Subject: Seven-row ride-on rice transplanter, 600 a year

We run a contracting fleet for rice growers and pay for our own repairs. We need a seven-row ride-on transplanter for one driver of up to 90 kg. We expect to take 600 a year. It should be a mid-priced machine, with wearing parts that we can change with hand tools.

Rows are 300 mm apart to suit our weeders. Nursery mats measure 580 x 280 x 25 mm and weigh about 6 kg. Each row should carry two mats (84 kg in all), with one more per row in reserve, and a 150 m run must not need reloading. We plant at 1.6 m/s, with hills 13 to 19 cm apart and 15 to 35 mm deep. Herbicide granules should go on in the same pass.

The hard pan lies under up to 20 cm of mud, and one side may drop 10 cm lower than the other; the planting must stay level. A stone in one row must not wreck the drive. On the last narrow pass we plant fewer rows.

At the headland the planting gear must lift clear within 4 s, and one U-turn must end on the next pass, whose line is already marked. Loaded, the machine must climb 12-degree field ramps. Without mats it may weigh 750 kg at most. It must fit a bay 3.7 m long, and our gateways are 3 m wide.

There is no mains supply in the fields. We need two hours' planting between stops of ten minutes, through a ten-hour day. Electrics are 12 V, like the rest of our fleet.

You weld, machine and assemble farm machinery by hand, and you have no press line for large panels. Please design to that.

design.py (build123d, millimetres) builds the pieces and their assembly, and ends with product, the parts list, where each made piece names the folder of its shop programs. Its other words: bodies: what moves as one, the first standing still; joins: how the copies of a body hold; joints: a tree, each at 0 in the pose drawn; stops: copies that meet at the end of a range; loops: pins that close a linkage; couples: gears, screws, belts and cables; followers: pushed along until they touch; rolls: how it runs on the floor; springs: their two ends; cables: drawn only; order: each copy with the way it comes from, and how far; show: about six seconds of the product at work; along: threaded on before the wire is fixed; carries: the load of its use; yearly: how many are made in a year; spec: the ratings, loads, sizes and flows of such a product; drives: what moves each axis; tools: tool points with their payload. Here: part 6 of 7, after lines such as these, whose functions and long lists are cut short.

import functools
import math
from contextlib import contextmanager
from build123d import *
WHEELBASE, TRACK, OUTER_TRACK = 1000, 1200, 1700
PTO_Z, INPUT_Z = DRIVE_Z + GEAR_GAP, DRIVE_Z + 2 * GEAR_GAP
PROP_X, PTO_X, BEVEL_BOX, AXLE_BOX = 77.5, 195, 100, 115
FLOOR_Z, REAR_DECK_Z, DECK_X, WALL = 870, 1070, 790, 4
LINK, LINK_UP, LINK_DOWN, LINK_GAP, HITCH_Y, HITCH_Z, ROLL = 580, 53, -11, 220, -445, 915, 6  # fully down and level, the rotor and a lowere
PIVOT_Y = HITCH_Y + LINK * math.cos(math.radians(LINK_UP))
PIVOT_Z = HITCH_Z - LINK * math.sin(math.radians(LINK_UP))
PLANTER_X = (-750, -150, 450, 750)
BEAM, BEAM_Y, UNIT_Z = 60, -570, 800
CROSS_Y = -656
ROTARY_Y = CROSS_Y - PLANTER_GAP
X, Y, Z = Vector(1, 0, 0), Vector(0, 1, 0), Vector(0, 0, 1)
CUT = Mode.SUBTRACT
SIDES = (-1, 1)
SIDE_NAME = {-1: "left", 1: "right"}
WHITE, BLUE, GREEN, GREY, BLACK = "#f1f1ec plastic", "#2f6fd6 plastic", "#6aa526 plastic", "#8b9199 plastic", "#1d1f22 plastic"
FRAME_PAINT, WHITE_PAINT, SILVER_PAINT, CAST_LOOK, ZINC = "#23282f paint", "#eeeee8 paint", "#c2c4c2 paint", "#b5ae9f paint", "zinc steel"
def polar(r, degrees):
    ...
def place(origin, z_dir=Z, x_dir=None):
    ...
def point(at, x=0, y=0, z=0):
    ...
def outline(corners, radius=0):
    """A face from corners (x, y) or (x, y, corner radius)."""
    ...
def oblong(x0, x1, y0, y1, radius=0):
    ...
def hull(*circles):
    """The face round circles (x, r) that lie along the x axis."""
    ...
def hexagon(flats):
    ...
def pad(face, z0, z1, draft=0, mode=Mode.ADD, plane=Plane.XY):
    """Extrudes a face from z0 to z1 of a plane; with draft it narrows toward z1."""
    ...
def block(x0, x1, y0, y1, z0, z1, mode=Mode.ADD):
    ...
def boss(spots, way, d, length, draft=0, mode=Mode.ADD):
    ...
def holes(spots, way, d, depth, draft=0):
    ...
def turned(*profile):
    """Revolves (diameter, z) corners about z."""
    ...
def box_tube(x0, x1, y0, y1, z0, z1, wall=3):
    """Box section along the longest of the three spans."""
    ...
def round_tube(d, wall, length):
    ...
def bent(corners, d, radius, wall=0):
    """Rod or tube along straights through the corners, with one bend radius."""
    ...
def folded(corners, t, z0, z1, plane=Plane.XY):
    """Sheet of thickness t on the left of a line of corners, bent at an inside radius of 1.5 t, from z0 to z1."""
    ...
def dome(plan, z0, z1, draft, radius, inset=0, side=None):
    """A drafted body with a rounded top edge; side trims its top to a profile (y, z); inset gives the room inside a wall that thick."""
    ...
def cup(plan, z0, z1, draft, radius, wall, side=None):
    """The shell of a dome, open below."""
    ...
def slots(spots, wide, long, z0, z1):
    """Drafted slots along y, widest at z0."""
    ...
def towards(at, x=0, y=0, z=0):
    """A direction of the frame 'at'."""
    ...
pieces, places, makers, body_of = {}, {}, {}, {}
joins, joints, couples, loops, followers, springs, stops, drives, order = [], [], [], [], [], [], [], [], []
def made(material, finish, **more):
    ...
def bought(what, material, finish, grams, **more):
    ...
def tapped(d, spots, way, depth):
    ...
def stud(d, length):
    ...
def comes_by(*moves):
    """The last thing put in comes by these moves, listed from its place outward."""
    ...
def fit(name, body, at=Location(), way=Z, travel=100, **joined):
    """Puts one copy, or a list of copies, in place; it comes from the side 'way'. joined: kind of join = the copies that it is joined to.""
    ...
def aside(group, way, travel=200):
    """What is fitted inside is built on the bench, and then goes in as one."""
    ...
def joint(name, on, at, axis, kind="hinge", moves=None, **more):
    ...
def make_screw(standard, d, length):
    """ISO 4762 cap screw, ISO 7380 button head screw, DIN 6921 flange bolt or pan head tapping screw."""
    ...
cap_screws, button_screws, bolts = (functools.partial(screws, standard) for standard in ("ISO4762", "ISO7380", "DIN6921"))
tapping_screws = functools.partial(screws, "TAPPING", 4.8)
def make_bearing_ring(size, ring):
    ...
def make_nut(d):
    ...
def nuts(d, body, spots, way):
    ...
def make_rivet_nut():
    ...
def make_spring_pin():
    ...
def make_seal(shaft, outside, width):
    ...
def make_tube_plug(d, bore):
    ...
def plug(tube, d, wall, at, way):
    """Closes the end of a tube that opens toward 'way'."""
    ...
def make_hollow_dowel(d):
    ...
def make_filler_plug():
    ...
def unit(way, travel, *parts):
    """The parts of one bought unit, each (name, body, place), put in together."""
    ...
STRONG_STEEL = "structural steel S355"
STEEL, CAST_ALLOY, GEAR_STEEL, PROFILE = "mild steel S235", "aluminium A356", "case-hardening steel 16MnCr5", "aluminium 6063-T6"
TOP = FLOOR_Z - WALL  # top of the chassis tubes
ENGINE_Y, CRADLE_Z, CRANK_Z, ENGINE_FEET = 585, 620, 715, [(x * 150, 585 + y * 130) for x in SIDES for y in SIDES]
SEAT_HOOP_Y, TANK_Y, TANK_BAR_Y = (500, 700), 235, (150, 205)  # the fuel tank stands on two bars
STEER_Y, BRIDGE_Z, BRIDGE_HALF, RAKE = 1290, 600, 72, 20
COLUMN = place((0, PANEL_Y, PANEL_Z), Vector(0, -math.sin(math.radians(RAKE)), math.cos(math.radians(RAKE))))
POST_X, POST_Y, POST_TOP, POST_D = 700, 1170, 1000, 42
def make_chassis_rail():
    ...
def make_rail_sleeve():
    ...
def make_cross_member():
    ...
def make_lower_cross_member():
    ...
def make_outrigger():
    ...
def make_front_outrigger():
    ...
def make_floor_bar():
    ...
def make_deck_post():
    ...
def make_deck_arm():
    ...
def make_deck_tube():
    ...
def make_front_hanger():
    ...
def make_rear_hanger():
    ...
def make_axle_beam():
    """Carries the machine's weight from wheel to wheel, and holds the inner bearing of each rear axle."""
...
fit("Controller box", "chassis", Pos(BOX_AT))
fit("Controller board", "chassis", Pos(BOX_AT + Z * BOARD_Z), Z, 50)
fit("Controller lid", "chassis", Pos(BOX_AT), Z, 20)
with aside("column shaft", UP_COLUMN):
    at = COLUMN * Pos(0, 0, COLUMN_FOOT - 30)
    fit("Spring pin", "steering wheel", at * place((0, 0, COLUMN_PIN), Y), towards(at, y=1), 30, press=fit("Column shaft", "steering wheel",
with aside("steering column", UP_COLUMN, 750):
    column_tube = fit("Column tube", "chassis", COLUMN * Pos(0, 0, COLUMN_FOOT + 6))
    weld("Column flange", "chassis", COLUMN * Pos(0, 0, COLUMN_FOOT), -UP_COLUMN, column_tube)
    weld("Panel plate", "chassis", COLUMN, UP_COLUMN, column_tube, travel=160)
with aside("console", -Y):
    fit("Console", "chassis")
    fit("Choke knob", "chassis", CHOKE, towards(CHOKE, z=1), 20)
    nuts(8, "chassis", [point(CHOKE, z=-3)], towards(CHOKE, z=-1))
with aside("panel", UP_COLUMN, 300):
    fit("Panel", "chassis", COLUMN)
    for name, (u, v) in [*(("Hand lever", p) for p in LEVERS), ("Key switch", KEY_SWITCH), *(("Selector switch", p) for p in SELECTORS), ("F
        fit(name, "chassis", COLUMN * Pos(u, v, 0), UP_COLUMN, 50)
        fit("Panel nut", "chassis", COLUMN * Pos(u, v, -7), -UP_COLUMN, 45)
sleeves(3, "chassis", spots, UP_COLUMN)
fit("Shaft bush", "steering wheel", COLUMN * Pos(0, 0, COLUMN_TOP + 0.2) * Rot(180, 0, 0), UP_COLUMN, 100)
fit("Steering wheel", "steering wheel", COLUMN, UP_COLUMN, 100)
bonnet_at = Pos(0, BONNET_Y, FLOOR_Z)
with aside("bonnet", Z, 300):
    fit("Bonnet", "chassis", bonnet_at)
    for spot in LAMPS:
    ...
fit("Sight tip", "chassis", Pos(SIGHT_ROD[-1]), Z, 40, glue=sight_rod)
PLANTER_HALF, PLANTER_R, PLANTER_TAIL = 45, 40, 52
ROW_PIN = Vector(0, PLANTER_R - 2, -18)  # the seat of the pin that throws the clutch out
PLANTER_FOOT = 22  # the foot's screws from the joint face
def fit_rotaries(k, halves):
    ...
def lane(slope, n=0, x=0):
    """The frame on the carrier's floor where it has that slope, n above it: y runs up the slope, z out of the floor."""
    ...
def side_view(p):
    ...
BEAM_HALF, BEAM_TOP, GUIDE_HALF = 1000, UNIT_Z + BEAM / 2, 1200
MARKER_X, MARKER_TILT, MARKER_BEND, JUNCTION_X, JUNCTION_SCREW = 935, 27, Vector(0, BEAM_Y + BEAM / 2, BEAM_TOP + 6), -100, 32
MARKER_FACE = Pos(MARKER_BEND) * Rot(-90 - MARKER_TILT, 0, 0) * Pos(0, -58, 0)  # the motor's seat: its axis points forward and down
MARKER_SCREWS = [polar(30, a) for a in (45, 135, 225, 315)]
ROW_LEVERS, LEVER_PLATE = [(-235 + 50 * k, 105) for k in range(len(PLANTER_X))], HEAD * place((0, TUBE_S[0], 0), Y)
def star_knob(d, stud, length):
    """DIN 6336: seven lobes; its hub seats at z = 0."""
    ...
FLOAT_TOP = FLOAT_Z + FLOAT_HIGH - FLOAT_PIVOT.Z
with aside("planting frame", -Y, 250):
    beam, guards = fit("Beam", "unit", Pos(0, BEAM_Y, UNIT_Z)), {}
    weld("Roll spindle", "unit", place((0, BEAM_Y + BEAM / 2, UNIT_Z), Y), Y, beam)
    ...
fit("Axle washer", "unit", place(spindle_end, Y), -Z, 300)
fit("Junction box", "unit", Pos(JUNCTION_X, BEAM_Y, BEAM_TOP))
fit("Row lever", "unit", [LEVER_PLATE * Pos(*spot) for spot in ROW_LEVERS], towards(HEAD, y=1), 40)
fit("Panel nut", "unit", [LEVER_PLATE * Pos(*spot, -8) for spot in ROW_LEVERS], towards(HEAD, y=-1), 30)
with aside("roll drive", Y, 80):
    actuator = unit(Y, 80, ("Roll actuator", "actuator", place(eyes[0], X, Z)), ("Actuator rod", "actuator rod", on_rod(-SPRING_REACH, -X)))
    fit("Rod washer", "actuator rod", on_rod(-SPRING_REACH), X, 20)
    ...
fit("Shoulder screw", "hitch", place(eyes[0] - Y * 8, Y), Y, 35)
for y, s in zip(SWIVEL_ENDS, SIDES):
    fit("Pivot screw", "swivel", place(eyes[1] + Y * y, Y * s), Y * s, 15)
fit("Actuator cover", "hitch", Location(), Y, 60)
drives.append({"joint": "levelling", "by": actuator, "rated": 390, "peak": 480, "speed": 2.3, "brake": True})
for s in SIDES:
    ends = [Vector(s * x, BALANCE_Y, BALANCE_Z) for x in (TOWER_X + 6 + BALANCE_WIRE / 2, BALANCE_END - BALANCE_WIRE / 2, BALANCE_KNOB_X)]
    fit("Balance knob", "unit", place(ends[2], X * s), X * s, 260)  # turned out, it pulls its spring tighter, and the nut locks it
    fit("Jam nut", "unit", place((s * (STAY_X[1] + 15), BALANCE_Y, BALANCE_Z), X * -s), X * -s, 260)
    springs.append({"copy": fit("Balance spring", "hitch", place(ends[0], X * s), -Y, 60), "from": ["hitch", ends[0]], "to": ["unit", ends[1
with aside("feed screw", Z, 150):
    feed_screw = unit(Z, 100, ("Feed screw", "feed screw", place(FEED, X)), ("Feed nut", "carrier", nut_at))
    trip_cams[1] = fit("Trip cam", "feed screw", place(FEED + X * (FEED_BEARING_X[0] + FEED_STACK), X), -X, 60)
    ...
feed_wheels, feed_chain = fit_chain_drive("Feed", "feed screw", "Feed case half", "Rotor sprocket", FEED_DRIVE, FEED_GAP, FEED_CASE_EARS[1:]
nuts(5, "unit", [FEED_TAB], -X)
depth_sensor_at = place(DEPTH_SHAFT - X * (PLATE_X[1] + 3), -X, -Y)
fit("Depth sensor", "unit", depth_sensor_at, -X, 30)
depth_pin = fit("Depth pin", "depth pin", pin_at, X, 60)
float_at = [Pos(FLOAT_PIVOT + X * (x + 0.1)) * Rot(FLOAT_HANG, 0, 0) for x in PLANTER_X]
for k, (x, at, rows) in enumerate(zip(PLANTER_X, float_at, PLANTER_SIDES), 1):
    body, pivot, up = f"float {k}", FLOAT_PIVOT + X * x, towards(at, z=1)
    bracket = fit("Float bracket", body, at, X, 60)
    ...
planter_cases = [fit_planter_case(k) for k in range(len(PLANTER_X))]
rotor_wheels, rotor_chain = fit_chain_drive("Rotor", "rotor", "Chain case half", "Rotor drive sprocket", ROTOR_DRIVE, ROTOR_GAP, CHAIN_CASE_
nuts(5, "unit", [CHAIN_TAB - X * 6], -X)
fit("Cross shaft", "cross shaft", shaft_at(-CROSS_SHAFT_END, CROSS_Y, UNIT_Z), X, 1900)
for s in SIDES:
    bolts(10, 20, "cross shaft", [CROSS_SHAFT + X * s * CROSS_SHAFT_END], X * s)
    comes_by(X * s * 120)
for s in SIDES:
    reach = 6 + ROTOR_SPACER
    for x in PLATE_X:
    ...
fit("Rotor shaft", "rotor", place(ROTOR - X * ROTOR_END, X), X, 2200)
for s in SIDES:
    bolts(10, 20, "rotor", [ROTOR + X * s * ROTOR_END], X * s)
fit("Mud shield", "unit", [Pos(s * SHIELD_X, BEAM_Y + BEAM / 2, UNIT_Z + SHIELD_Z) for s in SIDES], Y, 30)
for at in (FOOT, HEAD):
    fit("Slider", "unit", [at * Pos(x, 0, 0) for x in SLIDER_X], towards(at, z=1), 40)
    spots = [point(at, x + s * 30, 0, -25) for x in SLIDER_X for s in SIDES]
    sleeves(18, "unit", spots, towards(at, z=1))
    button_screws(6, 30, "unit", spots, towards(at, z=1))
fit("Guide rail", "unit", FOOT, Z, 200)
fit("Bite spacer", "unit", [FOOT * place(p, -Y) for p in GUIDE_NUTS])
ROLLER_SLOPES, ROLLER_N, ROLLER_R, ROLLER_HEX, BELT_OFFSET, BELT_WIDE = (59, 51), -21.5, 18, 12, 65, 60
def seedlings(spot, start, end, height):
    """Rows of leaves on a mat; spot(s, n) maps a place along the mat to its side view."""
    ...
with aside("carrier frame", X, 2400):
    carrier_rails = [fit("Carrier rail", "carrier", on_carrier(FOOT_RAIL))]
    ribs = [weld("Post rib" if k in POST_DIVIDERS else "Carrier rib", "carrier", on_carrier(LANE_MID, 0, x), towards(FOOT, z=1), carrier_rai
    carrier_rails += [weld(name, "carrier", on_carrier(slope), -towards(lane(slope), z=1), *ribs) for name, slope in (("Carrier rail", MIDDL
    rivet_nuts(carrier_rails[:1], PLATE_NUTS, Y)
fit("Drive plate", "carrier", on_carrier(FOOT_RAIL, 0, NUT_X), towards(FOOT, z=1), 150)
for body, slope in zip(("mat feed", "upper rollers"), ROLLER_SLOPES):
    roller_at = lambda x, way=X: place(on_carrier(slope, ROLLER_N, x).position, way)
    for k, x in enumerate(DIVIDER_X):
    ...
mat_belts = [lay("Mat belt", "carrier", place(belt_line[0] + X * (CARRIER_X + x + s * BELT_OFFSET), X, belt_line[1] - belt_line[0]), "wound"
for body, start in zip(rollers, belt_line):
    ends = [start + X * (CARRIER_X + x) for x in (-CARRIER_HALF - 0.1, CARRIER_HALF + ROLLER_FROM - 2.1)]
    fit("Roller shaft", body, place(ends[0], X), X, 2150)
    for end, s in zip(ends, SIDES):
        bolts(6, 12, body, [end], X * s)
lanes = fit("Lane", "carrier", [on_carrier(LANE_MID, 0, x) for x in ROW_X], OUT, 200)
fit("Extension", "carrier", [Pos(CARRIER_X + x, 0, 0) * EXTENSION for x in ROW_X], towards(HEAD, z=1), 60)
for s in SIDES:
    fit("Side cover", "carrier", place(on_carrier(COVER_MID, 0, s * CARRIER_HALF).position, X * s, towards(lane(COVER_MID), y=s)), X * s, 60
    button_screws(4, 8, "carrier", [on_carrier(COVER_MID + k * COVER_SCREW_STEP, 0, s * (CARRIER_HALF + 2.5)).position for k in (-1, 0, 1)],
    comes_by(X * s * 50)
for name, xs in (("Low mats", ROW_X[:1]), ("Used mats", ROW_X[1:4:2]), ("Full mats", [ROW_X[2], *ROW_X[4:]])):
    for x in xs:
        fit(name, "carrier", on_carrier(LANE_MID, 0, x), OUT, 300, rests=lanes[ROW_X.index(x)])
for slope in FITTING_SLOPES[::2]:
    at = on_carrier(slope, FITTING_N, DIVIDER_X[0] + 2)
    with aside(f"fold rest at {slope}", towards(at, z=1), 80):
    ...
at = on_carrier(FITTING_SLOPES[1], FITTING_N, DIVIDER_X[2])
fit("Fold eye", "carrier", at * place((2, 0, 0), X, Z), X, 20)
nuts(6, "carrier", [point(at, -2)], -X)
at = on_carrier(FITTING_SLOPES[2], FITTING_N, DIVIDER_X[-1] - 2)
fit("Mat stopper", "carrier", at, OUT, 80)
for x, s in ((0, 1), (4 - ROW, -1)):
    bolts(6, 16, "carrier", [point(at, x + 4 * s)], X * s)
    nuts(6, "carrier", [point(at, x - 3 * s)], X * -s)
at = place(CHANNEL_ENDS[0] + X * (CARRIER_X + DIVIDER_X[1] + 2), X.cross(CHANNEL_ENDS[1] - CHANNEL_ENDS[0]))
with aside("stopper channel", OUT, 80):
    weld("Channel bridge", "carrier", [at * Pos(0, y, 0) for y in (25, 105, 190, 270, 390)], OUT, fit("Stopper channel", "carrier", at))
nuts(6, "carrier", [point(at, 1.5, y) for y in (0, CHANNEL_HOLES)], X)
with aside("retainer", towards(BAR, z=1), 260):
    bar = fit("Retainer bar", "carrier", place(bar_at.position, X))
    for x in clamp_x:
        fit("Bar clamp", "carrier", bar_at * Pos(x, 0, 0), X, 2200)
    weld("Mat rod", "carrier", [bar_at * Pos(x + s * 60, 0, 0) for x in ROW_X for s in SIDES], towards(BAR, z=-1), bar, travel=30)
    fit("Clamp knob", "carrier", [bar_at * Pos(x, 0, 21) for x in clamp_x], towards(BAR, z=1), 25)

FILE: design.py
for k, case in enumerate(planter_cases):
    fit_rotaries(k, case)


# ------------------------------------------------------------------ row markers
MARKER_UP, MARKER_SWING = 67, 60  # lowered, the wheel runs upright, seven rows from the middle: the line of the next pass
MARKER_ARM = [(18, 0, 0), (50, 0, 0), (580, -46, 0), (708, 76, 0), (935, 87, 0)]  # along the arm, and along its hinge
WIRE_KNEE, WIRE_AXLE = Vector(85, 0, -221), X.rotate(Axis.Y, MARKER_UP - MARKER_SWING)
MARKER_WIRE = [(0, 0, 25), (0, 0, -125), WIRE_KNEE, WIRE_KNEE + WIRE_AXLE * 115]
ARM_END_WAY, BREAK_BACK = (Vector(MARKER_ARM[-1]) - Vector(MARKER_ARM[-2])).normalized(), 60
WIRE_START = Vector(MARKER_ARM[-1]) + ARM_END_WAY * (BREAK_BACK + 5)
MARKER_MOTOR = "worm gear motor 12 V 36 W, 30 N m, 6 rpm, sealed, suppressed, with end switches"


@bought(MARKER_MOTOR, "aluminium", "#77787a paint", 1250, threads=tapped(6, MARKER_SCREWS, -Z, 12))
def make_marker_motor():
    with BuildPart() as part:
        boss([(0, 0, 0)], -Z, 90, 42, 3)
        boss([(30, 0, -29)], X, 56, 100)
        holes([(0, 0, 0)], -Z, 16, 34)
        holes([(0, 0, -8)], -Z, 40, 20)
        holes(MARKER_SCREWS, -Z, 6, 12)
    return part.part


@bought(MARKER_MOTOR, "steel", "steel", 250, threads=tapped(6, [(0, 0, 38)], -Z, 14))
def make_marker_shaft():
    with BuildPart() as part:
        turned((0, -34), (16, -34), (16, -28), (40, -28), (40, -8), (16, -8), (16, 14), (0, 14))
        pad(hexagon(ROLLER_HEX), 10, 38)
        holes([(0, 0, 38)], -Z, 6, 14)
    return part.part


@made(STEEL, "#5a5b5d paint")
def make_marker_hub():
    with BuildPart() as part:
        turned((0, -12), (34, -12), (36, -11), (36, 11), (34, 12), (0, 12))
        pad(hexagon(ROLLER_HEX + 0.1), -12, 12, mode=CUT)
    return part.part

@made(STRONG_STEEL, "#5a5b5d paint")
def make_marker_arm():
    with BuildPart() as part:
        bent(MARKER_ARM, 18, 45, 2)
    return part.part


# When the wheel meets a bank, this gives way at 35 N and springs back; drawn straight
@bought("break-back spring joint 26 x 60, close-wound, 8 N m, with weld ends", "steel", "#8d8a80 paint", 130)
def make_marker_joint():
    with BuildPart() as part:
        coils = [(d, 10 + 5 * k + z) for k in range(8) for d, z in ((23, 0), (26, 1.5), (26, 3.5))]
        turned((0, 0), (18, 0), (18, 10), *coils, (23, 50), (16, 50), (16, BREAK_BACK), (0, BREAK_BACK))
    return part.part


@made(STEEL, "#b9b7b0 paint")
def make_marker_wire():
    with BuildPart() as part:
        bent(MARKER_WIRE, 10, 20)
    return part.part


@bought("clamp collar 10 x 24 x 9, slit, with its screw", "stainless steel", "stainless steel", 24)
def make_marker_collar():
    with BuildPart() as part:
        round_tube(24, 7, 9)
        block(0, 12, -0.6, 0.6, 0, 9, CUT)
    return part.part


@made("PP", "#44587f plastic")
def make_marker_wheel():
    with BuildPart() as part:
        turned((234, 0), (260, 0), (259, 24), (254, 24), (253, 3), (234.2, 3))
        boss([(0, 0, 0)], Z, 18, 30, 1)
        for spoke in (Plane.XY.rotated((0, 0, 90 * k)) for k in range(4)):
            pad(oblong(6, 120, -13, 13), 0, 3, 1, plane=spoke)
            pad(oblong(7, 128, -1.3, 1.3), 0, 18, 1, plane=spoke)
        for paddle in (Plane.XY.rotated((0, 0, 60 * k)) for k in range(6)):
            pad(oblong(128, 168, -14, 14, 5), 0, 3, 1, plane=paddle)
            pad(oblong(128, 165, -2, 2), 0, 46, 1, plane=paddle)
        holes([(0, 0, 30)], -Z, 10.9, 30, 0.5)
    return part.part


@bought("star knob 40 with steel boss 17, M6x12 stud with nylon patch", "PA6", BLACK, 30, threads=stud(6, 12))
def make_marker_knob():
    """Lets the arm come off by hand at a narrow gateway."""
    with BuildPart() as part:
        star_knob(40, 6, 12)
    return part.part


marker_motors = {}
for s in SIDES:
    body, wheel = f"{SIDE_NAME[s]} marker", f"{SIDE_NAME[s]} marker wheel"
    seat, hinge = point(MARKER_FACE, s * MARKER_X), towards(MARKER_FACE, z=1)
    pivot, radial = seat + hinge * 26, towards(MARKER_FACE, *polar(1, -90 + s * (90 - MARKER_UP)))
    motor_at, arm_at = place(seat, hinge, X * -s), place(pivot, radial.cross(hinge), radial)
    marker_motors[s] = unit(-hinge, 45, ("Marker motor", "unit", motor_at), ("Marker shaft", body, place(seat, hinge, radial)))
    bolts(6, 16, "unit", [point(motor_at, *p) + hinge * 6 for p in MARKER_SCREWS], hinge)
    wire_at = place(point(arm_at, *WIRE_START), radial.cross(hinge) * s, radial)
    axle = towards(wire_at, *WIRE_AXLE)
    on_axle = lambda u: place(point(wire_at, *WIRE_KNEE) + axle * u, axle)
    with aside(body, hinge, 40):
        arm = weld("Marker arm", body, arm_at, radial, fit("Marker hub", body, place(pivot, hinge, radial)))
        wire = weld("Marker wire", body, wire_at, radial, weld("Marker joint", body, place(point(arm_at, *MARKER_ARM[-1]), towards(arm_at, *ARM_END_WAY)), radial, arm))
        fit("Marker collar", body, on_axle(54.7), axle, 70, clamp=wire)
        fit("Marker wheel", wheel, on_axle(64), axle, 60)
        fit("Marker collar", body, on_axle(94.3), axle, 30, clamp=wire)
    fit("Marker knob", body, place(pivot + hinge * 12, hinge), hinge, 25)
    joint(body, "unit", pivot - hinge * 40, hinge * s, range=[0, MARKER_SWING])
    joint(wheel, body, on_axle(79).position, axle)
    drives.append({"joint": body, "by": marker_motors[s], "rated": 30, "peak": 45, "speed": 36, "brake": True})

# ------------------------------------------------------------------ granule spreader
STAND_Y, STAND_BAR_Z, STAND_FOOT_Y = -1075, 1262, ROTARY_Y - PLANTER_TAIL - 14
LEFT_LEG = [(PLANTER_X[1], STAND_FOOT_Y, 755), (PLANTER_X[1], STAND_FOOT_Y, 865), (-105, STAND_Y, 1070), (-105, STAND_Y, STAND_BAR_Z + 20)]
RIGHT_LEG = [(PLANTER_X[2], STAND_FOOT_Y, 755), (PLANTER_X[2], STAND_FOOT_Y, 865), (395, STAND_Y, 1070), (395, STAND_Y, STAND_BAR_Z + 8), (290, STAND_Y, STAND_BAR_Z + 8)]
SPREADER_Z, SHOULDER_Z, NECK_Z, HOPPER_TOP, NECK = 1045, 1195, 1292, 1450, Vector(5, -1172)
SPREADER_FRONT, DISC = STAND_Y - 14, Vector(66, -1172)
METER_SCREWS, STAND_SCREW_X = [NECK + X * s * 30 for s in SIDES], (-45, 105)
DISC_SCREWS = [DISC + Y * s * 14 for s in SIDES]
GUARD_R, GUARD_HIGH, GUARD_SCREWS = 84, 33, [polar(89, a) for a in (35, 145)]


@made(STRONG_STEEL, WHITE_PAINT)
def make_left_leg():
    with BuildPart() as part:
        bent(LEFT_LEG, 20, 50, 2)
    return part.part


@made(STRONG_STEEL, WHITE_PAINT)
def make_right_leg():
    with BuildPart() as part:
        bent(RIGHT_LEG, 20, 50, 2)
    return part.part


@made(STEEL, WHITE_PAINT)
def make_stand_bar():
    with BuildPart() as part:
        folded([(-22, 0), (26, 0), (26, -22)], 4, -320, 335, Plane.YZ)
        holes([(x, 0, 0) for x in (-300, -230, -170, *STAND_SCREW_X)], Z, 9, 4)
    return part.part


@made(STEEL, WHITE_PAINT)
def make_spreader_bracket():
    with BuildPart() as part:
        folded([(-1255, SPREADER_Z - 3), (SPREADER_FRONT, SPREADER_Z - 3), (SPREADER_FRONT, STAND_BAR_Z + 22)], 3, -70, 150, Plane.YZ)
        holes([(x, SPREADER_FRONT, STAND_BAR_Z) for x in STAND_SCREW_X], -Y, 9, 3)
        for drop in (30, 50):  # slots for lower stands
            pad(Pos(0, STAND_BAR_Z - drop) * hull(*((x, 4.5) for x in STAND_SCREW_X)), -SPREADER_FRONT, 3 - SPREADER_FRONT, mode=CUT, plane=Plane.XZ)
        for spots, d in (([NECK + X * 14], 22), ([DISC], 14), (DISC_SCREWS, 4.5), (METER_SCREWS, 6.6), ([DISC + p for p in GUARD_SCREWS], 5.5)):
            holes([p + Z * SPREADER_Z for p in spots], -Z, d, 3)
    return part.part


@bought("granule metering valve with fluted roller, 12 V 6 W", "PA6", BLACK, 520, threads=tapped(6, [p + Z * SPREADER_Z for p in METER_SCREWS], Z, 14) + tapped(6, [p + Z * (NECK_Z - 3) for p in METER_SCREWS], -Z, 14))
def make_granule_meter():
    with BuildPart() as part:
        pad(Pos(NECK) * oblong(-40, 40, -24, 24, 10), SPREADER_Z, NECK_Z - 3)
        boss([NECK + Vector(0, -36, 1130)], Y, 76, 72)
        holes([NECK + Vector(14, 0, SPREADER_Z)], Z, 22, 85)
        holes([NECK + Z * 1120], Z, 26, 200)
        holes([p + Z * SPREADER_Z for p in METER_SCREWS], Z, 6, 14)
        holes([p + Z * (NECK_Z - 3) for p in METER_SCREWS], -Z, 6, 14)
    return part.part


DISC_MOTOR = "DC motor 12 V 25 W, 7000 rpm, 36 x 57, knurled shaft 5, suppressed"


@bought(DISC_MOTOR, "steel", ZINC, 210, threads=tapped(4, [(0, s * 14, 0) for s in SIDES], Z, 6))
def make_disc_motor():
    with BuildPart() as part:
        turned((5, -2.5), (13, -2.5), (13, 0), (36, 0), (36, 57), (0, 57), (0, 50), (5, 50), (5, 45), (20, 45), (20, 10), (5, 10))
        holes([(0, s * 14, 0) for s in SIDES], Z, 4, 6)
    return part.part


@bought(DISC_MOTOR, "steel", "steel", 85)
def make_disc_motor_rotor():
    with BuildPart() as part:
        turned((0, -30), (5, -30), (5, 10), (20, 10), (20, 45), (5, 45), (5, 50), (0, 50))
    return part.part


@made("acetal (POM)", WHITE)
def make_spreader_disc():
    with BuildPart() as part:
        boss([(0, 0, 0)], Z, 150, 2.5, 1)
        boss([(0, 0, 0)], Z, 10, 14, 1)
        for k in range(4):
            pad(oblong(22, 73, -1.1, 1.1), 0, 14, 1, plane=Plane.XY.rotated((0, 0, 90 * k)))
        holes([(0, 0, 0)], Z, 4.9, 14)
    return part.part


@made("ASA", GREY)
def make_disc_guard():
    """A floor under the disc, and a wall that keeps the granules off the seedlings and the driver."""
    with BuildPart() as part:
        boss([(0, 0, 0)], Z, 2 * GUARD_R + 6, GUARD_HIGH, 0.7)
        holes([(0, 0, GUARD_HIGH)], -Z, 2 * GUARD_R + 1, GUARD_HIGH - 2.5, 0.7)
        pad(oblong(-100, 100, -100, 8), GUARD_HIGH, 2.5, 2, CUT)
        boss(GUARD_SCREWS, Z, 10.4, GUARD_HIGH, 0.7)
        holes([p + Z * GUARD_HIGH for p in GUARD_SCREWS], -Z, 3.9, GUARD_HIGH - 2.5, 0.5)
    return part.part


def housing_plan(rim=0):
    return oblong(-130 - rim, 300 + rim, -1298 - rim, SPREADER_FRONT - 14 + rim, 28 + rim)


HOUSING_FACE = Pos(0, -1241, SHOULDER_Z) * Rot(66, 0, 0)  # the sloping face, from its upper edge
RECESS = 0.6  # the field for the label, round the dials
DIALS = [HOUSING_FACE * Pos(x, -40, -RECESS) for x in (-30, 35)]
STOP_AT = HOUSING_FACE * Pos(200, -40, -RECESS)  # in reach of anyone behind the claws


def housing_body(inset):
    """The spreader's case, with a sloping rear face, and its neck."""
    edge, low = (side_view(point(HOUSING_FACE, y=y)) for y in (0, -200))
    side = outline([(low[0], 1000), (-1000, 1000), (-1000, SHOULDER_Z), (*edge, 22), low])
    with BuildPart(mode=Mode.PRIVATE) as body:
        add(dome(housing_plan(), SPREADER_Z, SHOULDER_Z + 20, 4, 12, inset, side))
        add(dome(Pos(NECK) * oblong(-80, 80, -50, 50, 20), SHOULDER_Z - 10, NECK_Z, 4, 9, inset))
        fillet(body.edges(Select.NEW), 6 + inset)
    return body.part


def moulded_housing():
    with BuildPart(mode=Mode.PRIVATE) as part:
        pad(housing_plan(6), SPREADER_Z, SPREADER_Z + 14, 3)  # its skirt
        add(housing_body(0))
        add(housing_body(3), mode=CUT)
        pad(housing_plan(3), SPREADER_Z, SPREADER_Z + 11, 3, CUT)
        pad(oblong(-92, 268, -125, -18, 14), 0, -RECESS, 70, CUT, Plane(HOUSING_FACE))
        holes([NECK + Z * NECK_Z], -Z, 26, 3)
        holes([p + Z * NECK_Z for p in METER_SCREWS], -Z, 6.6, 3)
    return part.part


@made("ASA", WHITE)
def make_spreader_housing():
    with BuildPart() as part:
        add(moulded_housing())
        holes([at.position for at in (*DIALS, STOP_AT)], towards(HOUSING_FACE, z=-1), 22.5, 3)
    return part.part


@bought("potentiometer 10 k with knob, 22 mm, sealed", "PA6", "#55585c plastic", 30, threads=[{**NECK_THREAD, "male": True}])
def make_spreader_dial():
    with BuildPart() as part:
        panel_body(18)
        pad(oblong(-4, 4, -13, 13, 3), 5, 18, 5)
    return part.part


@bought("emergency stop button 22 mm, red on yellow, latching, break contact, sealed", "PA6", "#c62a22 plastic", 60, threads=[{**NECK_THREAD, "male": True}])
def make_stop_button():
    with BuildPart() as part:
        panel_body(30)
        turned((0, 5), (20, 5), (20, 14), (40, 17), (40, 25), (34, 28), (0, 28))
    return part.part


HOPPER_ROWS = ((0, 62, 36), (22, 64, 38), (85, 132, 66), (HOPPER_TOP - NECK_Z - 3, 138, 72))  # height, half length, half width


def hopper_body(inset):
    sideways = [inset * k for k in (1, 1.2, 1.2, 1)]
    rings = [Pos(0, 0, z + inset * (z == 0)) * oblong(d - a, a - d, d - b, b - d, 22 - d).outer_wire() for (z, a, b), d in zip(HOPPER_ROWS, sideways)]
    return Solid.make_loft(rings, ruled=True)


def moulded_hopper():
    with BuildPart(mode=Mode.PRIVATE) as part:
        add(hopper_body(0))
        add(hopper_body(2.5), mode=CUT)
        holes([p - NECK for p in METER_SCREWS], Z, 6.6, 3)
    return part.part


@made("PP", "#8f8a92 plastic")
def make_hopper():
    with BuildPart() as part:
        add(moulded_hopper())
        holes([(0, 0, 0)], Z, 26, 3)
    return part.part


@made("PP", "#a9a7b4 plastic")
def make_hopper_lid():
    with BuildPart() as part:
        pad(oblong(-150, 150, -84, 84, 31), -32, -29.5, 4)  # its rim
        cup(oblong(-147, 147, -81, 81, 28), -32, 2.5, 4, 5, 2.5)
        pad(oblong(-128, 128, -62, 62, 16), 2.5, 1.8, 20, CUT)
        boss([(0, 0, 1.8)], Z, 10, 0.7, 20)  # the gate's pad
    return part.part


with aside("spreader stand", -Y, 300):
    stand_bar = fit("Stand bar", "unit", Pos(0, STAND_Y - 10, STAND_BAR_Z) * Rot(90, 0, 0))
    end_plates = [Pos(x, ROTARY_Y - PLANTER_TAIL, UNIT_Z) * Rot(90, 0, 0) for x in PLANTER_X]
    legs = [weld(name, "unit", Location(), Y, stand_bar) for name in ("Left leg", "Right leg")]
    for leg, at in zip(legs, end_plates[1:3]):
        weld("End plate", "unit", at, Y, leg)
    plug(legs[1], 20, 2, RIGHT_LEG[-1], -X)  # the bar roofs the left leg, and the feet stay open, to drain
fit("End plate", "unit", end_plates[::3], -Y, 30)
bolts(6, 12, "unit", [point(at, s * PLANTER_FOOT, -s * 22, 4) for at in end_plates for s in SIDES], -Y)
fit("Spreader bracket", "unit", Location(), -Y)
bolts(8, 20, "unit", [(x, SPREADER_FRONT - 3, STAND_BAR_Z) for x in STAND_SCREW_X], -Y)
nuts(8, "unit", [(x, SPREADER_FRONT + 4, STAND_BAR_Z) for x in STAND_SCREW_X], Y)
fit("Granule meter", "unit")
bolts(6, 12, "unit", [p + Z * (SPREADER_Z - 3) for p in METER_SCREWS], -Z)
disc_motor = unit(Z, 60, ("Disc motor", "unit", Pos(DISC + Z * SPREADER_Z)), ("Disc motor rotor", "spreader disc", Pos(DISC + Z * SPREADER_Z)))
button_screws(4, 8, "unit", [p + Z * (SPREADER_Z - 3) for p in DISC_SCREWS], -Z)
fit("Spreader disc", "spreader disc", Pos(DISC + Z * (SPREADER_Z - 30)), -Z, 20, press=disc_motor[1])
fit("Disc guard", "unit", Pos(DISC + Z * (SPREADER_Z - 3 - GUARD_HIGH)), -Z, 40)
tapping_screws(13, "unit", [DISC + p + Z * SPREADER_Z for p in GUARD_SCREWS], Z)
with aside("spreader housing", Z):
    fit("Spreader housing", "unit")
    fit("Spreader dial", "unit", DIALS, towards(HOUSING_FACE, z=1), 30)
    fit("Stop button", "unit", STOP_AT, towards(HOUSING_FACE, z=1), 40)
    fit("Panel nut", "unit", [at * Pos(0, 0, RECESS - 7) for at in (*DIALS, STOP_AT)], towards(HOUSING_FACE, z=-1), 15)
    comes_by(towards(HOUSING_FACE, z=-30), Z * -250)
comes_by(Z * 150, Y * -15, Z * 150)
hopper = fit("Hopper", "unit", Pos(NECK + Z * NECK_Z))
bolts(6, 16, "unit", [p + Z * (NECK_Z + 2.5) for p in METER_SCREWS], Z)
fit("Hopper lid", "unit", Pos(NECK + Z * (HOPPER_TOP - 3)), Z, 60, rests=hopper)
joint("spreader disc", "unit", DISC + Z * (SPREADER_Z + 20), Z)
drives.append({"joint": "spreader disc", "by": disc_motor, "rated": 0.034, "peak": 0.2, "speed": 42000})


# ------------------------------------------------------------------ spare seedling racks
RACK_X, RACK_Z, TRAY_HIGH, TRAY_LEG = POST_X - 39, 1034, 30, 220
RACK_UPRIGHTS = {-1: (865, 1160), 1: (1350, 1560)}
TRAY_Y, TRAY_LEVELS = {-1: 1290, 1: 1470}, {-1: (1290, 1450, 1612), 1: (1185, 1350, 1515, 1680)}
TRAY_FRAME = [(290, -TRAY_LEG, 0), (0, -TRAY_LEG, 0), (0, TRAY_LEG, 0), (290, TRAY_LEG, 0)]
TRAY_MIDDLE, RACK_LINK_LEAN = 148, 25
BOX_HOLDER = [(x, y, z) for y, way in zip(RACK_UPRIGHTS[-1], (1, -1)) for x, z in ((19 - RACK_X, 1400), (19 - RACK_X, 1286), (-548, 1286), (-548, 1420))[::way]]


@made(STEEL, FRAME_PAINT)
def make_rack_socket():
    with BuildPart() as part:
        box_tube(-24, 24, -24, 24, POST_TOP - 70, RACK_Z + 6, 2.8)
        holes([(-24, 0, POST_TOP - 35)], X, 9, 48)
    return part.part


def rack_bar(y0, y1):
    box_tube(-15, 15, y0, y1, RACK_Z - 30, RACK_Z, 2)


@made(STEEL, FRAME_PAINT)
def make_left_rack_bar():
    with BuildPart() as part:
        rack_bar(RACK_UPRIGHTS[-1][0] - 18, POST_Y + 25)
    return part.part


@made(STEEL, FRAME_PAINT)
def make_right_rack_bar():
    with BuildPart() as part:
        rack_bar(POST_Y - 25, RACK_UPRIGHTS[1][1] + 18)
    return part.part


@made(STEEL, FRAME_PAINT)
def make_left_upright():
    with BuildPart() as part:
        box_tube(-15, 15, -15, 15, RACK_Z, 1515, 2)
    return part.part


@made(STEEL, FRAME_PAINT)
def make_right_upright():
    with BuildPart() as part:
        box_tube(-15, 15, -15, 15, RACK_Z, 1700, 2)
    return part.part


@made(STEEL, FRAME_PAINT)
def make_rack_brace():
    with BuildPart() as part:
        pad(oblong(-150, 150, -28, 28, 6), -1.5, 1.5, plane=Plane.YZ)
    return part.part


@made(STEEL, FRAME_PAINT)
def make_rack_plate():
    with BuildPart() as part:
        pad(outline([(850, 1400, 20), (1000, 1330, 60), (1430, 1330, 30), (1430, 1475, 40), (1200, 1528, 120), (850, 1528, 30)]), 0, 3, plane=Plane.YZ)
    return part.part


@made(STEEL, FRAME_PAINT)
def make_rack_link():
    with BuildPart() as part:
        pad(oblong(-15, 15, -200, 200, 14), 0, 8, plane=Plane.YZ)
    return part.part


@made(STRONG_STEEL, "#6f7174 paint")
def make_tray_frame():
    with BuildPart() as part:
        bent(TRAY_FRAME, 16, 35, 2)
        holes([(TRAY_MIDDLE, s * TRAY_LEG, -8) for s in SIDES], Z, 5.5, 16)
    return part.part


def tray_body(inset):
    return dome(oblong(-149, 149, -305, 305, 25), -TRAY_HIGH, 0, 8, 6, inset)


@made("PP", WHITE)
def make_tray():
    """Drawn floor up, as it is moulded."""
    with BuildPart() as part:
        add(tray_body(0))
        add(tray_body(3), mode=CUT)
        for x in (-120, -40, 40, 120):
            pad(oblong(x - 1.1, x + 1.1, -270, 270), -2.5, -6, 1)
        slots([(x, y) for x in (-80, 80) for y in (-180, 0, 180)] + [(0, -110), (0, 110)], 36, 130, -3.1, 0.1)
        for y in (-150, 150):
            pad(outline([(y - 85, -TRAY_HIGH - 1), (y + 85, -TRAY_HIGH - 1), (y + 70, -14, 8), (y - 70, -14, 8)]), -160, 160, mode=CUT, plane=Plane.YZ)
        holes([(0, s * TRAY_LEG, 0) for s in SIDES], -Z, 5.5, 3)
    return part.part


@bought("mat of rice seedlings 280 x 580", "soil and leaves", GREEN, 5500, prop=True)
def make_spare_mat():
    with BuildPart() as part:
        pad(oblong(-138.5, 138.5, -288, 288, 14), 0, 26)
        seedlings(lambda s, n: (s, n), -288, 288, 136)
        for s in SIDES:  # bowed under the frame above
            block(-140, 140, s * TRAY_LEG - 12, s * TRAY_LEG + 12, 108, 140, CUT)
    return part.part


@made(STEEL, FRAME_PAINT)
def make_box_holder():
    with BuildPart() as part:
        bent(BOX_HOLDER, 8, 10)
    return part.part


@bought("stack of five empty seedling boxes, with the mat scoop", "PP", "#e4e1d4 plastic", 3300, prop=True)
def make_empty_boxes():
    with BuildPart() as part:
        block(-630, -560, 840, 1400, 1300, 1560)
        for k in range(5):
            pad(oblong(830, 1410, 1290, 1570, 12), -630 + 14 * k, -623 + 14 * k, plane=Plane.YZ)
        pad(outline([(850, 1300), (1160, 1300), (1160, 1545, 10), (850, 1705, 12)]), -561, -555, plane=Plane.YZ)
    return part.part


for s in SIDES:
    side, out, post = SIDE_NAME[s].capitalize(), X * s, Pos(s * POST_X, POST_Y, 0)
    face = RACK_X + 15 + 11 * (s < 0)  # where the tray frames are welded on
    tray_at = [Pos(s * (face + 8), TRAY_Y[s], z - 8) * Rot(0, 0, 90 - 90 * s) for z in TRAY_LEVELS[s]]
    with aside(f"{SIDE_NAME[s]} rack", Z, 120):
        bar = weld(f"{side} rack bar", "chassis", Pos(s * RACK_X, 0, 0), -out, fit("Rack socket", "chassis", post))
        holders = weld(f"{side} upright", "chassis", [Pos(s * RACK_X, y, 0) for y in RACK_UPRIGHTS[s]], Z, bar)
        weld("Rack brace", "chassis", Pos(s * (RACK_X - 16.5), sum(RACK_UPRIGHTS[s]) / 2, 1235 if s < 0 else 1455), -out, *holders)
        if s < 0:
            box_holder = weld("Box holder", "chassis", Location(), -out, *holders)
            plate = weld("Rack plate", "chassis", Pos(-RACK_X - 18, 0, 0), out, *holders)
            holders = weld("Rack link", "chassis", [Pos(-face, y, TRAY_LEVELS[s][1] - 8) * Rot(RACK_LINK_LEAN, 0, 0) for y in (1195, 1385)], out, plate)
        for frame, at in [(weld("Tray frame", "chassis", at, out, *holders), at) for at in tray_at]:
            for end in TRAY_FRAME[::3]:
                plug(frame, 16, 2, point(at, *end), out)
    bolts(8, 60, "chassis", [point(post, s * 24, 0, POST_TOP - 35)], out)
    nuts(8, "chassis", [point(post, s * -24, 0, POST_TOP - 35)], -out)
    for at in tray_at:
        tray = fit("Tray", "chassis", at * Pos(TRAY_MIDDLE, 0, 8) * Rot(180, 0, 0), Z, 40)
        button_screws(5, 25, "chassis", [point(at, TRAY_MIDDLE, t * TRAY_LEG, 11) for t in SIDES], Z)
        comes_by(Z * 50, out * 300)
        nuts(5, "chassis", [point(at, TRAY_MIDDLE, t * TRAY_LEG, -8) for t in SIDES], -Z)
        if s > 0 and at is not tray_at[-1]:
            fit("Spare mat", "chassis", at * Pos(TRAY_MIDDLE, 0, 14), Z, 200, rests=tray)
            comes_by((0, 0, 30), (400, 0, 0))
fit("Empty boxes", "chassis", Location(), Z, 200, rests=box_holder)


# ------------------------------------------------------------------ harness and hoses
def cable(d, *stations, finish="black rubber"):
    """Through the stations; a body's name among them holds for those that follow."""
    body, spots = "chassis", []
    for station in stations:
        if isinstance(station, str):
            body = station
        else:
            spots.append((body, Vector(station)))
    ways = [(b[1] - a[1]).normalized() for a, b in zip(spots, spots[1:])]
    return {"d": d, "finish": finish, "through": [[body, p, (a + b).normalized()] for (body, p), a, b in zip(spots, ways[:1] + ways, ways + ways[-1:])]}


def grommet(k, side):
    """From the controller board out through one grommet; those at the rear go on down through the deck."""
    run = [(44, 14), (58, GROMMET_Z - 1), (72, GROMMET_Z)] + [(100, 20), (127, -6), (152, -34)] * (side < 0)
    return [BOX_AT + Vector(GROMMET_X[k], side * y, z) for y, z in run]


def lead(x, y, k, side):
    """Inside the controller box, from a plug on the board to the cable of one grommet."""
    start, end = BOX_AT + Vector(x, y, BOARD_Z + 11), BOX_AT + Vector(GROMMET_X[k], side * 58, GROMMET_Z - 1)
    return cable(3, start, start + Vector(-0.15 * x, 2 * side, 9), BOX_AT + Vector(0.85 * GROMMET_X[k], side * 42, 30), end)


def under_panel(spot, dx=0):
    return [point(COLUMN, spot[0] + dx, spot[1], z) for z in (-80, -45)]


def round_pivot(x):
    """Ahead of the cylinder's pivot and under it: this way is longest with the unit raised, and falls slack as it sinks."""
    return [CYLINDER_FROM + Vector(x, *tuple(polar(50, a))[:2]) for a in (0, -40, -80)]


def row_cable(k):
    """From a row lever down behind the carrier, and over the beam to the pin in its planter case."""
    lever, x = ROW_LEVERS[k], PLANTER_X[k] - ROW_PIN.Z
    way = lambda share: lever[0] + share * (x - lever[0])
    return cable(5, "unit", *(point(LEVER_PLATE, *lever, z) for z in (-30, -70)), lane(43, -68, way(0.05)).position, lane(50, -76, way(0.5)).position, lane(55, -105, way(0.93)).position,
                 (x, BEAM_Y - 15, BEAM_TOP + 70), (x, CROSS_Y + 45, BEAM_TOP + 28), (x, CROSS_Y + 12, BEAM_TOP + 24))


barrel_at, HARNESS_X = place(CYLINDER_FROM, push), -112  # the unit's harness crosses the axes of the upper link's pins, so the lift doesn't stretch it
RED, LINK_MIDDLE = "#b3261e rubber", point(Pos(HARNESS_X, PIVOT_Y, PIVOT_Z + LINK_GAP) * Rot(-LINK_UP, 0, 0), y=-LINK / 2)
PLUS, MINUS = (Vector(s * 65, BATTERY_Y - 40, BATTERY_TOP + 20) for s in (1, -1))
lamp_studs = [point(bonnet_at * bonnet_spot(**spot), z=-16) for spot in LAMPS]
# 12 V: battery 28 Ah and alternator 20 A. 16 mm2 to the starter and the engine block; 4 mm2 from the 30 A fuse on the battery through the key switch to the controller (20 A fuse; 16.5 A with all that works at once).
# The key is the stop: off, it cuts the ignition and the controller, and with them every valve and motor; the swash plate springs back to neutral.
# From the key, the ignition's feed and the controller's both pass a two-pole relay on the board, held in through the stop button on the spreader: pressed, or with its wire broken, it cuts what the key cuts.
# The switch in the seat tells the controller: after half a second without the driver it lets go of the swash plate and the planting clutch.
# The start lead (2.5 mm2, 12 A) runs from the key through one pole of the pedal's switch to the starter: it cranks only with the brake on. The other pole tells the controller.
# Bridges, 7 A each at their plugs, for peaks of 4.5: levelling actuator, left and right marker motor (unit harness), swash plate servo of the transmission.
# Low-side switches, 3 A each: lift valve up and down, planting clutch, granule meter and disc motor (unit harness), lamps.
# 5 V, 0.5 A, step-down: lift lever, drive lever, four selectors and the float dial (panel lead); pedal, seat, steering angle, swash plate angle, lift stroke, speed and clutch encoders;
# actuator potentiometer, roll inclinometer, float and depth shaft angles, two spreader dials (unit harness). The lift's stroke opens the planting clutch as the unit rises, ends the lowering before the unit reaches the pan, and limits its roll near it.
# Oil, 180 bar, 15 l/min: tank, pump on the transmission, steering servo, lift valve, cylinder; back through the cooler, the transmission's case and its filter to the tank.
# Cables and hoses are tied to the nearest tube every 200, and the ties are left out
cables = [
    cable(10, PLUS - Vector(0, 14, 9), (58, 1305, 1065), (36, 1258, 950), (32, 1246, 868), (34, 1215, 832), (50, 1100, 832), (60, 820, 825), (60, 735, 785), (60, 715, 740), finish=RED),
    cable(10, MINUS, (-58, 1305, 1085), (-36, 1258, 950), (-32, 1246, 868), (-34, 1215, 832), (-40, 1100, 832), (-70, 900, 790), (-115, 790, 745), (-125, 740, 738), (-160, 700, 730)),
    cable(6, PLUS + Vector(-45, -14, -9), (25, 1305, 1110), (45, 1265, 1120), (80, 1200, 1095), *under_panel(KEY_SWITCH, 6), finish=RED),
    cable(6, *grommet(2, 1), (-140, 1322, 925), (-110, 1300, 1000), (30, 1225, 1040), (80, 1140, 1070), *under_panel(KEY_SWITCH), finish=RED),
    cable(6, *grommet(5, 1), (-103, 1316, 915), (-106, 1322, 1000), (-98, 1335, 1095), MINUS),
    cable(4, PEDAL + Vector(-7, 0, FLOOR_Z), (391, 1130, 835), (345, 1112, 800), (240, 1108, 800), (80, 1135, 846), (38, 1172, 852), (36, 1182, 900), (65, 1120, 1050), *under_panel(KEY_SWITCH, -6)),  # start lead, from the key
    cable(4, PEDAL + Vector(7, 0, FLOOR_Z), (405, 1126, 830), (350, 1108, 786), (270, 1102, 790), (120, 1000, 830), (80, 820, 840), (85, 735, 790), (85, 715, 740)),  # and on to the starter
    cable(5, (75, 660, 808), (78, 720, 835), (72, 820, 845), (60, 1110, 848), (30, 1168, 848), (29, 1180, 900), (58, 1116, 1050), *under_panel((KEY_SWITCH[0], KEY_SWITCH[1] - 6))),  # ignition and alternator
    cable(5, *under_panel(THROTTLE)[::-1], (100, 1125, 1020), (24, 1172, 905), (18, 1168, 846), (20, 1080, 842), (25, 800, 845), (28, 690, 900), (15, 620, 935), (-35, ENGINE_Y, 935)),
    cable(4, point(CHOKE, z=-16), point(CHOKE, z=-40), (-100, 1135, 1020), (-24, 1172, 905), (-18, 1168, 846), (0, 1080, 842), (18, 800, 845), (20, 690, 890), (10, 612, 925), (-35, ENGINE_Y, 925)),
    cable(8, *grommet(0, 1), (-168, 1322, 925), (-160, 1300, 1000), (-142, 1190, 1085), *under_panel(LEVERS[0])),
    *(cable(3, *under_panel(lever)[::-1], point(COLUMN, (lever[0] + spot[0]) / 2, (lever[1] + spot[1]) / 2, -98), *under_panel(spot)) for spot in (*SELECTORS, FLOAT_DIAL) for lever in [LEVERS[spot[0] > 0]]),

    cable(5, *grommet(1, 1), (-154, 1322, 925), (-125, 1300, 1020), (30, 1240, 1065), (135, 1180, 1085), *under_panel(LEVERS[1])),
    cable(5, *grommet(3, 1), (-128, 1330, 898), (-120, 1410, 925), lamp_studs[1]),
    cable(5, *grommet(4, 1), (-114, 1312, 910), (-85, 1308, 945), (80, 1308, 945), (125, 1370, 938), (112, 1440, 935), lamp_studs[0]),
    cable(5, *grommet(5, -1), (-75, 1055, 812), (100, 1085, 792), (250, 1118, 790), (350, 1126, 792), (398, 1128, 830), PEDAL + Vector(0, -4, FLOOR_Z)),
    cable(6, PEDAL + Vector(0, 4, FLOOR_Z), (398, 1134, 820), (350, 1134, 778), (200, 1125, 768), (-60, 1095, 772), (-130, 1040, 770), (-140, WHEELBASE, INPUT_Z + 62)),  # the brake's wire
    cable(4, (-189, 400, 852), (-186, 428, 862), (-176, 444, 900), (-130, 462, 1020), (-110, 474, 1070), (-110, 474, SEAT_Z + 4)),  # seat switch, up through a slot of the engine cover
    cable(5, *grommet(4, -1), (-112, 1068, 800), (-100, 1125, 745), (-75, 1245, 675), (-52, STEER_Y, 642)),
    cable(8, *grommet(3, -1), (-145, 1030, 800), (-170, WHEELBASE, INPUT_Z + 62)),
    cable(6, *grommet(2, -1), (-160, 960, 840), (-189, 800, 852), (-189, 400, 852), (-110, 250, 815), (120, 165, 735), (PTO_X, 136, PTO_Z + 42)),
    cable(6, *grommet(1, -1), (-175, 960, 840), (-200, 800, 852), (-200, 380, 852), (-140, 210, 840), (90, 112, 842), (128, 80, 885), (122, 48, 902), (95, 40, 902)),
    cable(11, *grommet(0, -1), (-195, 960, 838), (-217, 800, 840), (-217, 380, 840), (-190, 140, 795), (-130, 30, 745), CYLINDER_FROM + X * HARNESS_X, "upper link", LINK_MIDDLE,
          "hitch", (HARNESS_X, HITCH_Y, HITCH_Z + LINK_GAP), (HARNESS_X, -505, 1105), (-130, -500, 1030), (-150, -490, 975), "unit", (-115, -545, 925), (JUNCTION_X, BEAM_Y, BEAM_TOP + 36)),
    cable(6, "unit", (-115, -542, 852), (-122, -510, 880), (-126, -420, 1150), "hitch", (-105, -395, 1265), (-80, -300, 1325), (-45, -258, 1330), "actuator", (-10, ACTUATOR_Y, 1330)),
    cable(6, "unit", (-112, -542, 840), (-135, -528, 828), (-230, -535, 800), (-270, -535, 800), (-735, -535, 800), (-785, -535, 800), (-812, -533, 835), (-828, -538, 858), (-830, -539.5, 873)),
    cable(6, "unit", (-77, -548, 846), (-30, -546, 836), (220, -546, 836), (270, -532, 822), (340, -535, 800), (380, -535, 800), (735, -535, 800), (785, -535, 800), (812, -533, 835), (828, -538, 858), (830, -539.5, 873)),
    cable(7, "unit", (-98, -598, 846), (-97, -650, 828), (-97, -700, 795), (-99, -770, 750), (-122, -835, 745), (-125, -1000, 744), (-127, -1042, 735), (-127, -1068, 775), (-128, -1068, 870),
          (-92, -1105, 995), (-86, -1145, 1050), (-72, -1170, 1112), (NECK.X - 40, NECK.Y, 1130)),
    cable(5, "unit", (NECK.X + 40, NECK.Y, 1140), (74, DISC.Y, 1132), DISC + Z * (SPREADER_Z + 57)),
    cable(5, "unit", (-86, -598, 846), (-86, -650, 828), (-86, -705, 790), (-96, -790, 722), "float 2", (-124, -850, 708), point(float_at[1], 26, 25, FLOAT_TOP + 22)),
    cable(5, "unit", (-118, -542, 848), (-140, -528, 838), (-230, -535, 809), (-270, -535, 809), (-735, -535, 809), (-780, -534, 810), (-802, -533, 838), (-808, -570, 840), (-820, -615, 840), (-824, -680, 800), point(depth_sensor_at, -12, 15, 20)),
    *(row_cable(k) for k in range(len(PLANTER_X))),
    *(cable(3, "unit", point(at, z=-18), point(at, z=-28), ((at.position.X + NECK.X) / 2, NECK.Y - 24, 1175)) for at in DIALS),
    cable(3, "unit", point(STOP_AT, z=-30), point(STOP_AT, z=-42), (120, NECK.Y - 15, 1160), (NECK.X + 40, NECK.Y, 1175)),
    *(lead(-PLUG_X, y, k, -1) for y, k in zip(BRIDGE_Y, (0, 0, 0, 3))),
    *(lead(PLUG_X, y, k, side) for y, (k, side) in zip(SWITCH_Y, ((1, -1), (1, -1), (2, -1), (0, -1), (0, -1), (4, 1)))),
    cable(13, (-140, 1078, INPUT_Z), (-135, 1135, 678), (-105, 1235, 648), (-48, 1270, 636)),
    cable(13, (48, 1270, 636), (115, 1230, 680), (210, 1110, 725), (225, 900, 785), (225, 400, 795), (150, 175, 795), (-70, 100, 822), (-140, 88, 872), (-145, 48, 906), (-105, 40, 908)),
    cable(13, (0, 12, 900), (0, -22, 872), (0, -22, 790), *round_pivot(0), "cylinder", point(barrel_at, *(CYLINDER_PORT - Z * 35)), point(barrel_at, *CYLINDER_PORT)),
    cable(16, (-185, STEER_Y - 70, 620), (-190, 1170, 622), (-195, 1115, 655), (-205, 1078, INPUT_Z)),
    cable(13, (-140, WHEELBASE + 21, INPUT_Z + 45), (-145, 1070, 735), (-165, 1160, 742), (-185, STEER_Y - 70, 745)),
    cable(13, (-20, 68, 895), (-18, 100, 868), (5, 140, 838), (150, 330, 825), (215, 440, 832), (230, 496, 862), (230, SEAT_HOOP_Y[0], COOLER_Z - 72)),
    cable(13, (230, SEAT_HOOP_Y[1], COOLER_Z - 72), (230, 704, 862), (222, 765, 822), (130, 860, 790), (-60, 880, 755), (-150, 905, 705), (-170, 922, INPUT_Z)),
    cable(4, (-140, 210, 840), (-110, 110, 795), (-40, 50, 780), (-28, -5, 765), *round_pivot(-28), "cylinder", point(barrel_at, -32, -38, 50), point(barrel_at, -35, -8, 85)),
    cable(9, (60, 235, TOP), (60, 265, 832), (45, 400, 842), (30, 490, 925), (15, 570, 948), (-35, ENGINE_Y, 948)),
]

# ------------------------------------------------------------------ the product

if __name__ == "__main__":
    assembly = Compound(children=[
        *[at * make_chassis_rail() for at in places["Chassis rail"]],  # Chassis rail
        *[at * make_cross_member() for at in places["Cross member"]],  # Cross member
        *[at * make_rail_sleeve() for at in places["Rail sleeve"]],  # Rail sleeve
        *[at * make_outrigger() for at in places["Outrigger"]],  # Outrigger
        *[at * make_front_outrigger() for at in places["Front outrigger"]],  # Front outrigger
        *[at * make_floor_bar() for at in places["Floor bar"]],  # Floor bar
        *[at * make_deck_post() for at in places["Deck post"]],  # Deck post
        *[at * make_deck_tube() for at in places["Deck tube"]],  # Deck tube
        *[at * make_deck_arm() for at in places["Deck arm"]],  # Deck arm
        *[at * make_rear_hanger() for at in places["Rear hanger"]],  # Rear hanger
        places["Rear left axle tube"][0] * make_rear_left_axle_tube(),  # Rear left axle tube-1
        *[at * make_inner_axle_flange() for at in places["Inner axle flange"]],  # Inner axle flange
        *[at * make_right_axle_tube() for at in places["Right axle tube"]],  # Right axle tube
        *[at * make_front_hanger() for at in places["Front hanger"]],  # Front hanger
        places["Front left axle tube"][0] * make_front_left_axle_tube(),  # Front left axle tube-1
        places["Axle beam"][0] * make_axle_beam(),  # Axle beam-1
        *[at * make_axle_end_plate() for at in places["Axle end plate"]],  # Axle end plate
        *[at * make_axle_flange() for at in places["Axle flange"]],  # Axle flange
        places["Bevel box bracket"][0] * make_bevel_box_bracket(),  # Bevel box bracket-1
        places["Lower cross member"][0] * make_lower_cross_member(),  # Lower cross member-1
        places["Clutch bracket"][0] * make_clutch_bracket(),  # Clutch bracket-1
        *[at * make_tower_plate() for at in places["Tower plate"]],  # Tower plate
        places["Steering bridge"][0] * make_steering_bridge(),  # Steering bridge-1
        *[at * make_bridge_web() for at in places["Bridge web"]],  # Bridge web
        places["Engine cradle"][0] * make_engine_cradle(),  # Engine cradle-1
        *[at * make_cradle_web() for at in places["Cradle web"]],  # Cradle web
        places["Buffer post"][0] * make_buffer_post(),  # Buffer post-1
        places["Rack tube"][0] * make_rack_tube(),  # Rack tube-1
        places["Sight rod"][0] * make_sight_rod(),  # Sight rod-1
        places["Bumper plate"][0] * make_bumper_plate(),  # Bumper plate-1
        *[at * make_step_tube() for at in places["Step tube"]],  # Step tube
        *[at * make_step_tread() for at in places["Step tread"]],  # Step tread
        *[at * make_guide_arm() for at in places["Guide arm"]],  # Guide arm
        *[at * make_guide_rod() for at in places["Guide rod"]],  # Guide rod
        *[at * make_rivet_nut() for at in places["Rivet nut"]],  # Rivet nut
        *[at * make_tube_plug(42, 36) for at in places["Tube plug 42"]],  # Tube plug 42
        *[at * make_front_weight() for at in places["Front weight"]],  # Front weight
        *[at * make_screw("DIN6921", 12, 30) for at in places["Flange bolt M12x30"]],  # Flange bolt M12x30
        places["Planting clutch"][0] * make_planting_clutch(),  # Planting clutch-1
        places["Clutch input"][0] * make_clutch_input(),  # Clutch input-1
        places["Clutch output"][0] * make_clutch_output(),  # Clutch output-1
        *[at * make_screw("DIN6921", 8, 20) for at in places["Flange bolt M8x20"]],  # Flange bolt M8x20
        places["Take off shaft"][0] * make_take_off_shaft(),  # Take off shaft-1
        *[at * make_bevel_box() for at in places["Bevel box"]],  # Bevel box
        *[at * make_bevel_box_sleeve() for at in places["Bevel box sleeve"]],  # Bevel box sleeve
        *[at * make_bevel_box_socket() for at in places["Bevel box socket"]],  # Bevel box socket
        *[at * make_screw("DIN6921", 8, 110) for at in places["Flange bolt M8x110"]],  # Flange bolt M8x110
        *[at * make_gearbox_half() for at in places["Gearbox half"]],  # Gearbox half
        *[at * make_bearing_ring("medium", "inner") for at in places["Medium bearing inner ring"]],  # Medium bearing inner ring
        *[at * make_bearing_ring("medium", "outer") for at in places["Medium bearing outer ring"]],  # Medium bearing outer ring
        *[at * make_bearing_ring("small", "inner") for at in places["Small bearing inner ring"]],  # Small bearing inner ring
        *[at * make_bearing_ring("small", "outer") for at in places["Small bearing outer ring"]],  # Small bearing outer ring
        places["Main wheel"][0] * make_main_wheel(),  # Main wheel-1
        *[at * make_gearbox_pinion() for at in places["Gearbox pinion"]],  # Gearbox pinion
        places["Gear spacer"][0] * make_gear_spacer(),  # Gear spacer-1
        places["Main spacer"][0] * make_main_spacer(),  # Main spacer-1
        places["Gearbox wheel"][0] * make_gearbox_wheel(),  # Gearbox wheel-1
        *[at * make_hollow_dowel(6) for at in places["Hollow dowel 9"]],  # Hollow dowel 9
        *[at * make_screw("ISO4762", 6, 50) for at in places["Cap screw M6x50"]],  # Cap screw M6x50
        *[at * make_filler_plug() for at in places["Filler plug"]],  # Filler plug
        places["Lip seal 28x38x7"][0] * make_seal(28, 38, 7),  # Lip seal 28x38x7-1
        places["Seal sleeve"][0] * make_seal_sleeve(),  # Seal sleeve-1
        places["Shaft packing"][0] * make_shaft_packing(),  # Shaft packing-1
        *[at * make_end_cover() for at in places["End cover"]],  # End cover
        places["Transmission"][0] * make_transmission(),  # Transmission-1
        places["Transmission input"][0] * make_transmission_input(),  # Transmission input-1
        places["Transmission output"][0] * make_transmission_output(),  # Transmission output-1
        *[at * make_screw("DIN6921", 8, 25) for at in places["Flange bolt M8x25"]],  # Flange bolt M8x25
        places["Differential"][0] * make_differential(),  # Differential-1
        places["Differential socket"][0] * make_differential_socket(),  # Differential socket-1
        *[at * make_differential_sleeve() for at in places["Differential sleeve"]],  # Differential sleeve
        places["Propeller shaft"][0] * make_propeller_shaft(),  # Propeller shaft-1
        places["Axle bevel box"][0] * make_axle_bevel_box(),  # Axle bevel box-1
        places["Axle bevel sleeve"][0] * make_axle_bevel_sleeve(),  # Axle bevel sleeve-1
        places["Axle bevel socket"][0] * make_axle_bevel_socket(),  # Axle bevel socket-1
        *[at * make_axle_side_gear() for at in places["Axle side gear"]],  # Axle side gear
        *[at * make_axle_shim() for at in places["Axle shim"]],  # Axle shim
        *[at * make_screw("DIN6921", 8, 140) for at in places["Flange bolt M8x140"]],  # Flange bolt M8x140
        *[at * make_screw("DIN6921", 8, 150) for at in places["Flange bolt M8x150"]],  # Flange bolt M8x150
        *[at * make_nut(8) for at in places["Lock nut M8"]],  # Lock nut M8
        places["Countershaft"][0] * make_countershaft(),  # Countershaft-1
        *[at * make_screw("DIN6921", 10, 20) for at in places["Flange bolt M10x20"]],  # Flange bolt M10x20
        places["Front shaft"][0] * make_front_shaft(),  # Front shaft-1
        *[at * make_spring_pin() for at in places["Spring pin"]],  # Spring pin
        places["Drive quill"][0] * make_drive_quill(),  # Drive quill-1
        places["Short front shaft"][0] * make_short_front_shaft(),  # Short front shaft-1
        places["Belt buffer"][0] * make_belt_buffer(),  # Belt buffer-1
        places["Engine"][0] * make_engine(),  # Engine-1
        places["Crankshaft"][0] * make_crankshaft(),  # Crankshaft-1
        *[at * make_engine_mount() for at in places["Engine mount"]],  # Engine mount
        *[at * make_screw("DIN6921", 8, 12) for at in places["Flange bolt M8x12"]],  # Flange bolt M8x12
        places["Drive belt"][0] * make_drive_belt(),  # Drive belt-1
        *[at * make_hollow_dowel(8) for at in places["Hollow dowel 11"]],  # Hollow dowel 11
        *[at * make_rear_case_half() for at in places["Rear case half"]],  # Rear case half
        *[at * make_final_wheel() for at in places["Final wheel"]],  # Final wheel
        *[at * make_final_pinion() for at in places["Final pinion"]],  # Final pinion
        *[at * make_gear_shim() for at in places["Gear shim"]],  # Gear shim
        *[at * make_bearing_ring("large", "inner") for at in places["Large bearing inner ring"]],  # Large bearing inner ring
        *[at * make_bearing_ring("large", "outer") for at in places["Large bearing outer ring"]],  # Large bearing outer ring
        places["Left half shaft"][0] * make_left_half_shaft(),  # Left half shaft-1
        *[at * make_seal(50, 62, 7) for at in places["Lip seal 50x62x7"]],  # Lip seal 50x62x7
        *[at * make_rear_axle() for at in places["Rear axle"]],  # Rear axle
        *[at * make_bearing_spacer() for at in places["Bearing spacer"]],  # Bearing spacer
        *[at * make_axle_washer() for at in places["Axle washer"]],  # Axle washer
        *[at * make_screw("DIN6921", 12, 25) for at in places["Flange bolt M12x25"]],  # Flange bolt M12x25
        *[at * make_inner_axle_spacer() for at in places["Inner axle spacer"]],  # Inner axle spacer
        *[at * make_axle_packing() for at in places["Axle packing"]],  # Axle packing
        *[at * make_wheel_hub() for at in places["Wheel hub"]],  # Wheel hub
        *[at * make_rear_spoke() for at in places["Rear spoke"]],  # Rear spoke
        *[at * make_rear_rim() for at in places["Rear rim"]],  # Rear rim
        *[at * make_wheel_gusset() for at in places["Wheel gusset"]],  # Wheel gusset
        *[at * make_rear_tyre() for at in places["Rear tyre"]],  # Rear tyre
        *[at * make_outer_axle_spacer() for at in places["Outer axle spacer"]],  # Outer axle spacer

        places["Right half shaft"][0] * make_right_half_shaft(),  # Right half shaft-1
        places["Steering gear"][0] * make_steering_gear(),  # Steering gear-1
        places["Steering output"][0] * make_steering_output(),  # Steering output-1
        places["Steering input"][0] * make_steering_input(),  # Steering input-1
        *[at * make_screw("DIN6921", 8, 30) for at in places["Flange bolt M8x30"]],  # Flange bolt M8x30
        places["Oil tank"][0] * make_oil_tank(),  # Oil tank-1
        *[at * make_screw("DIN6921", 8, 16) for at in places["Flange bolt M8x16"]],  # Flange bolt M8x16
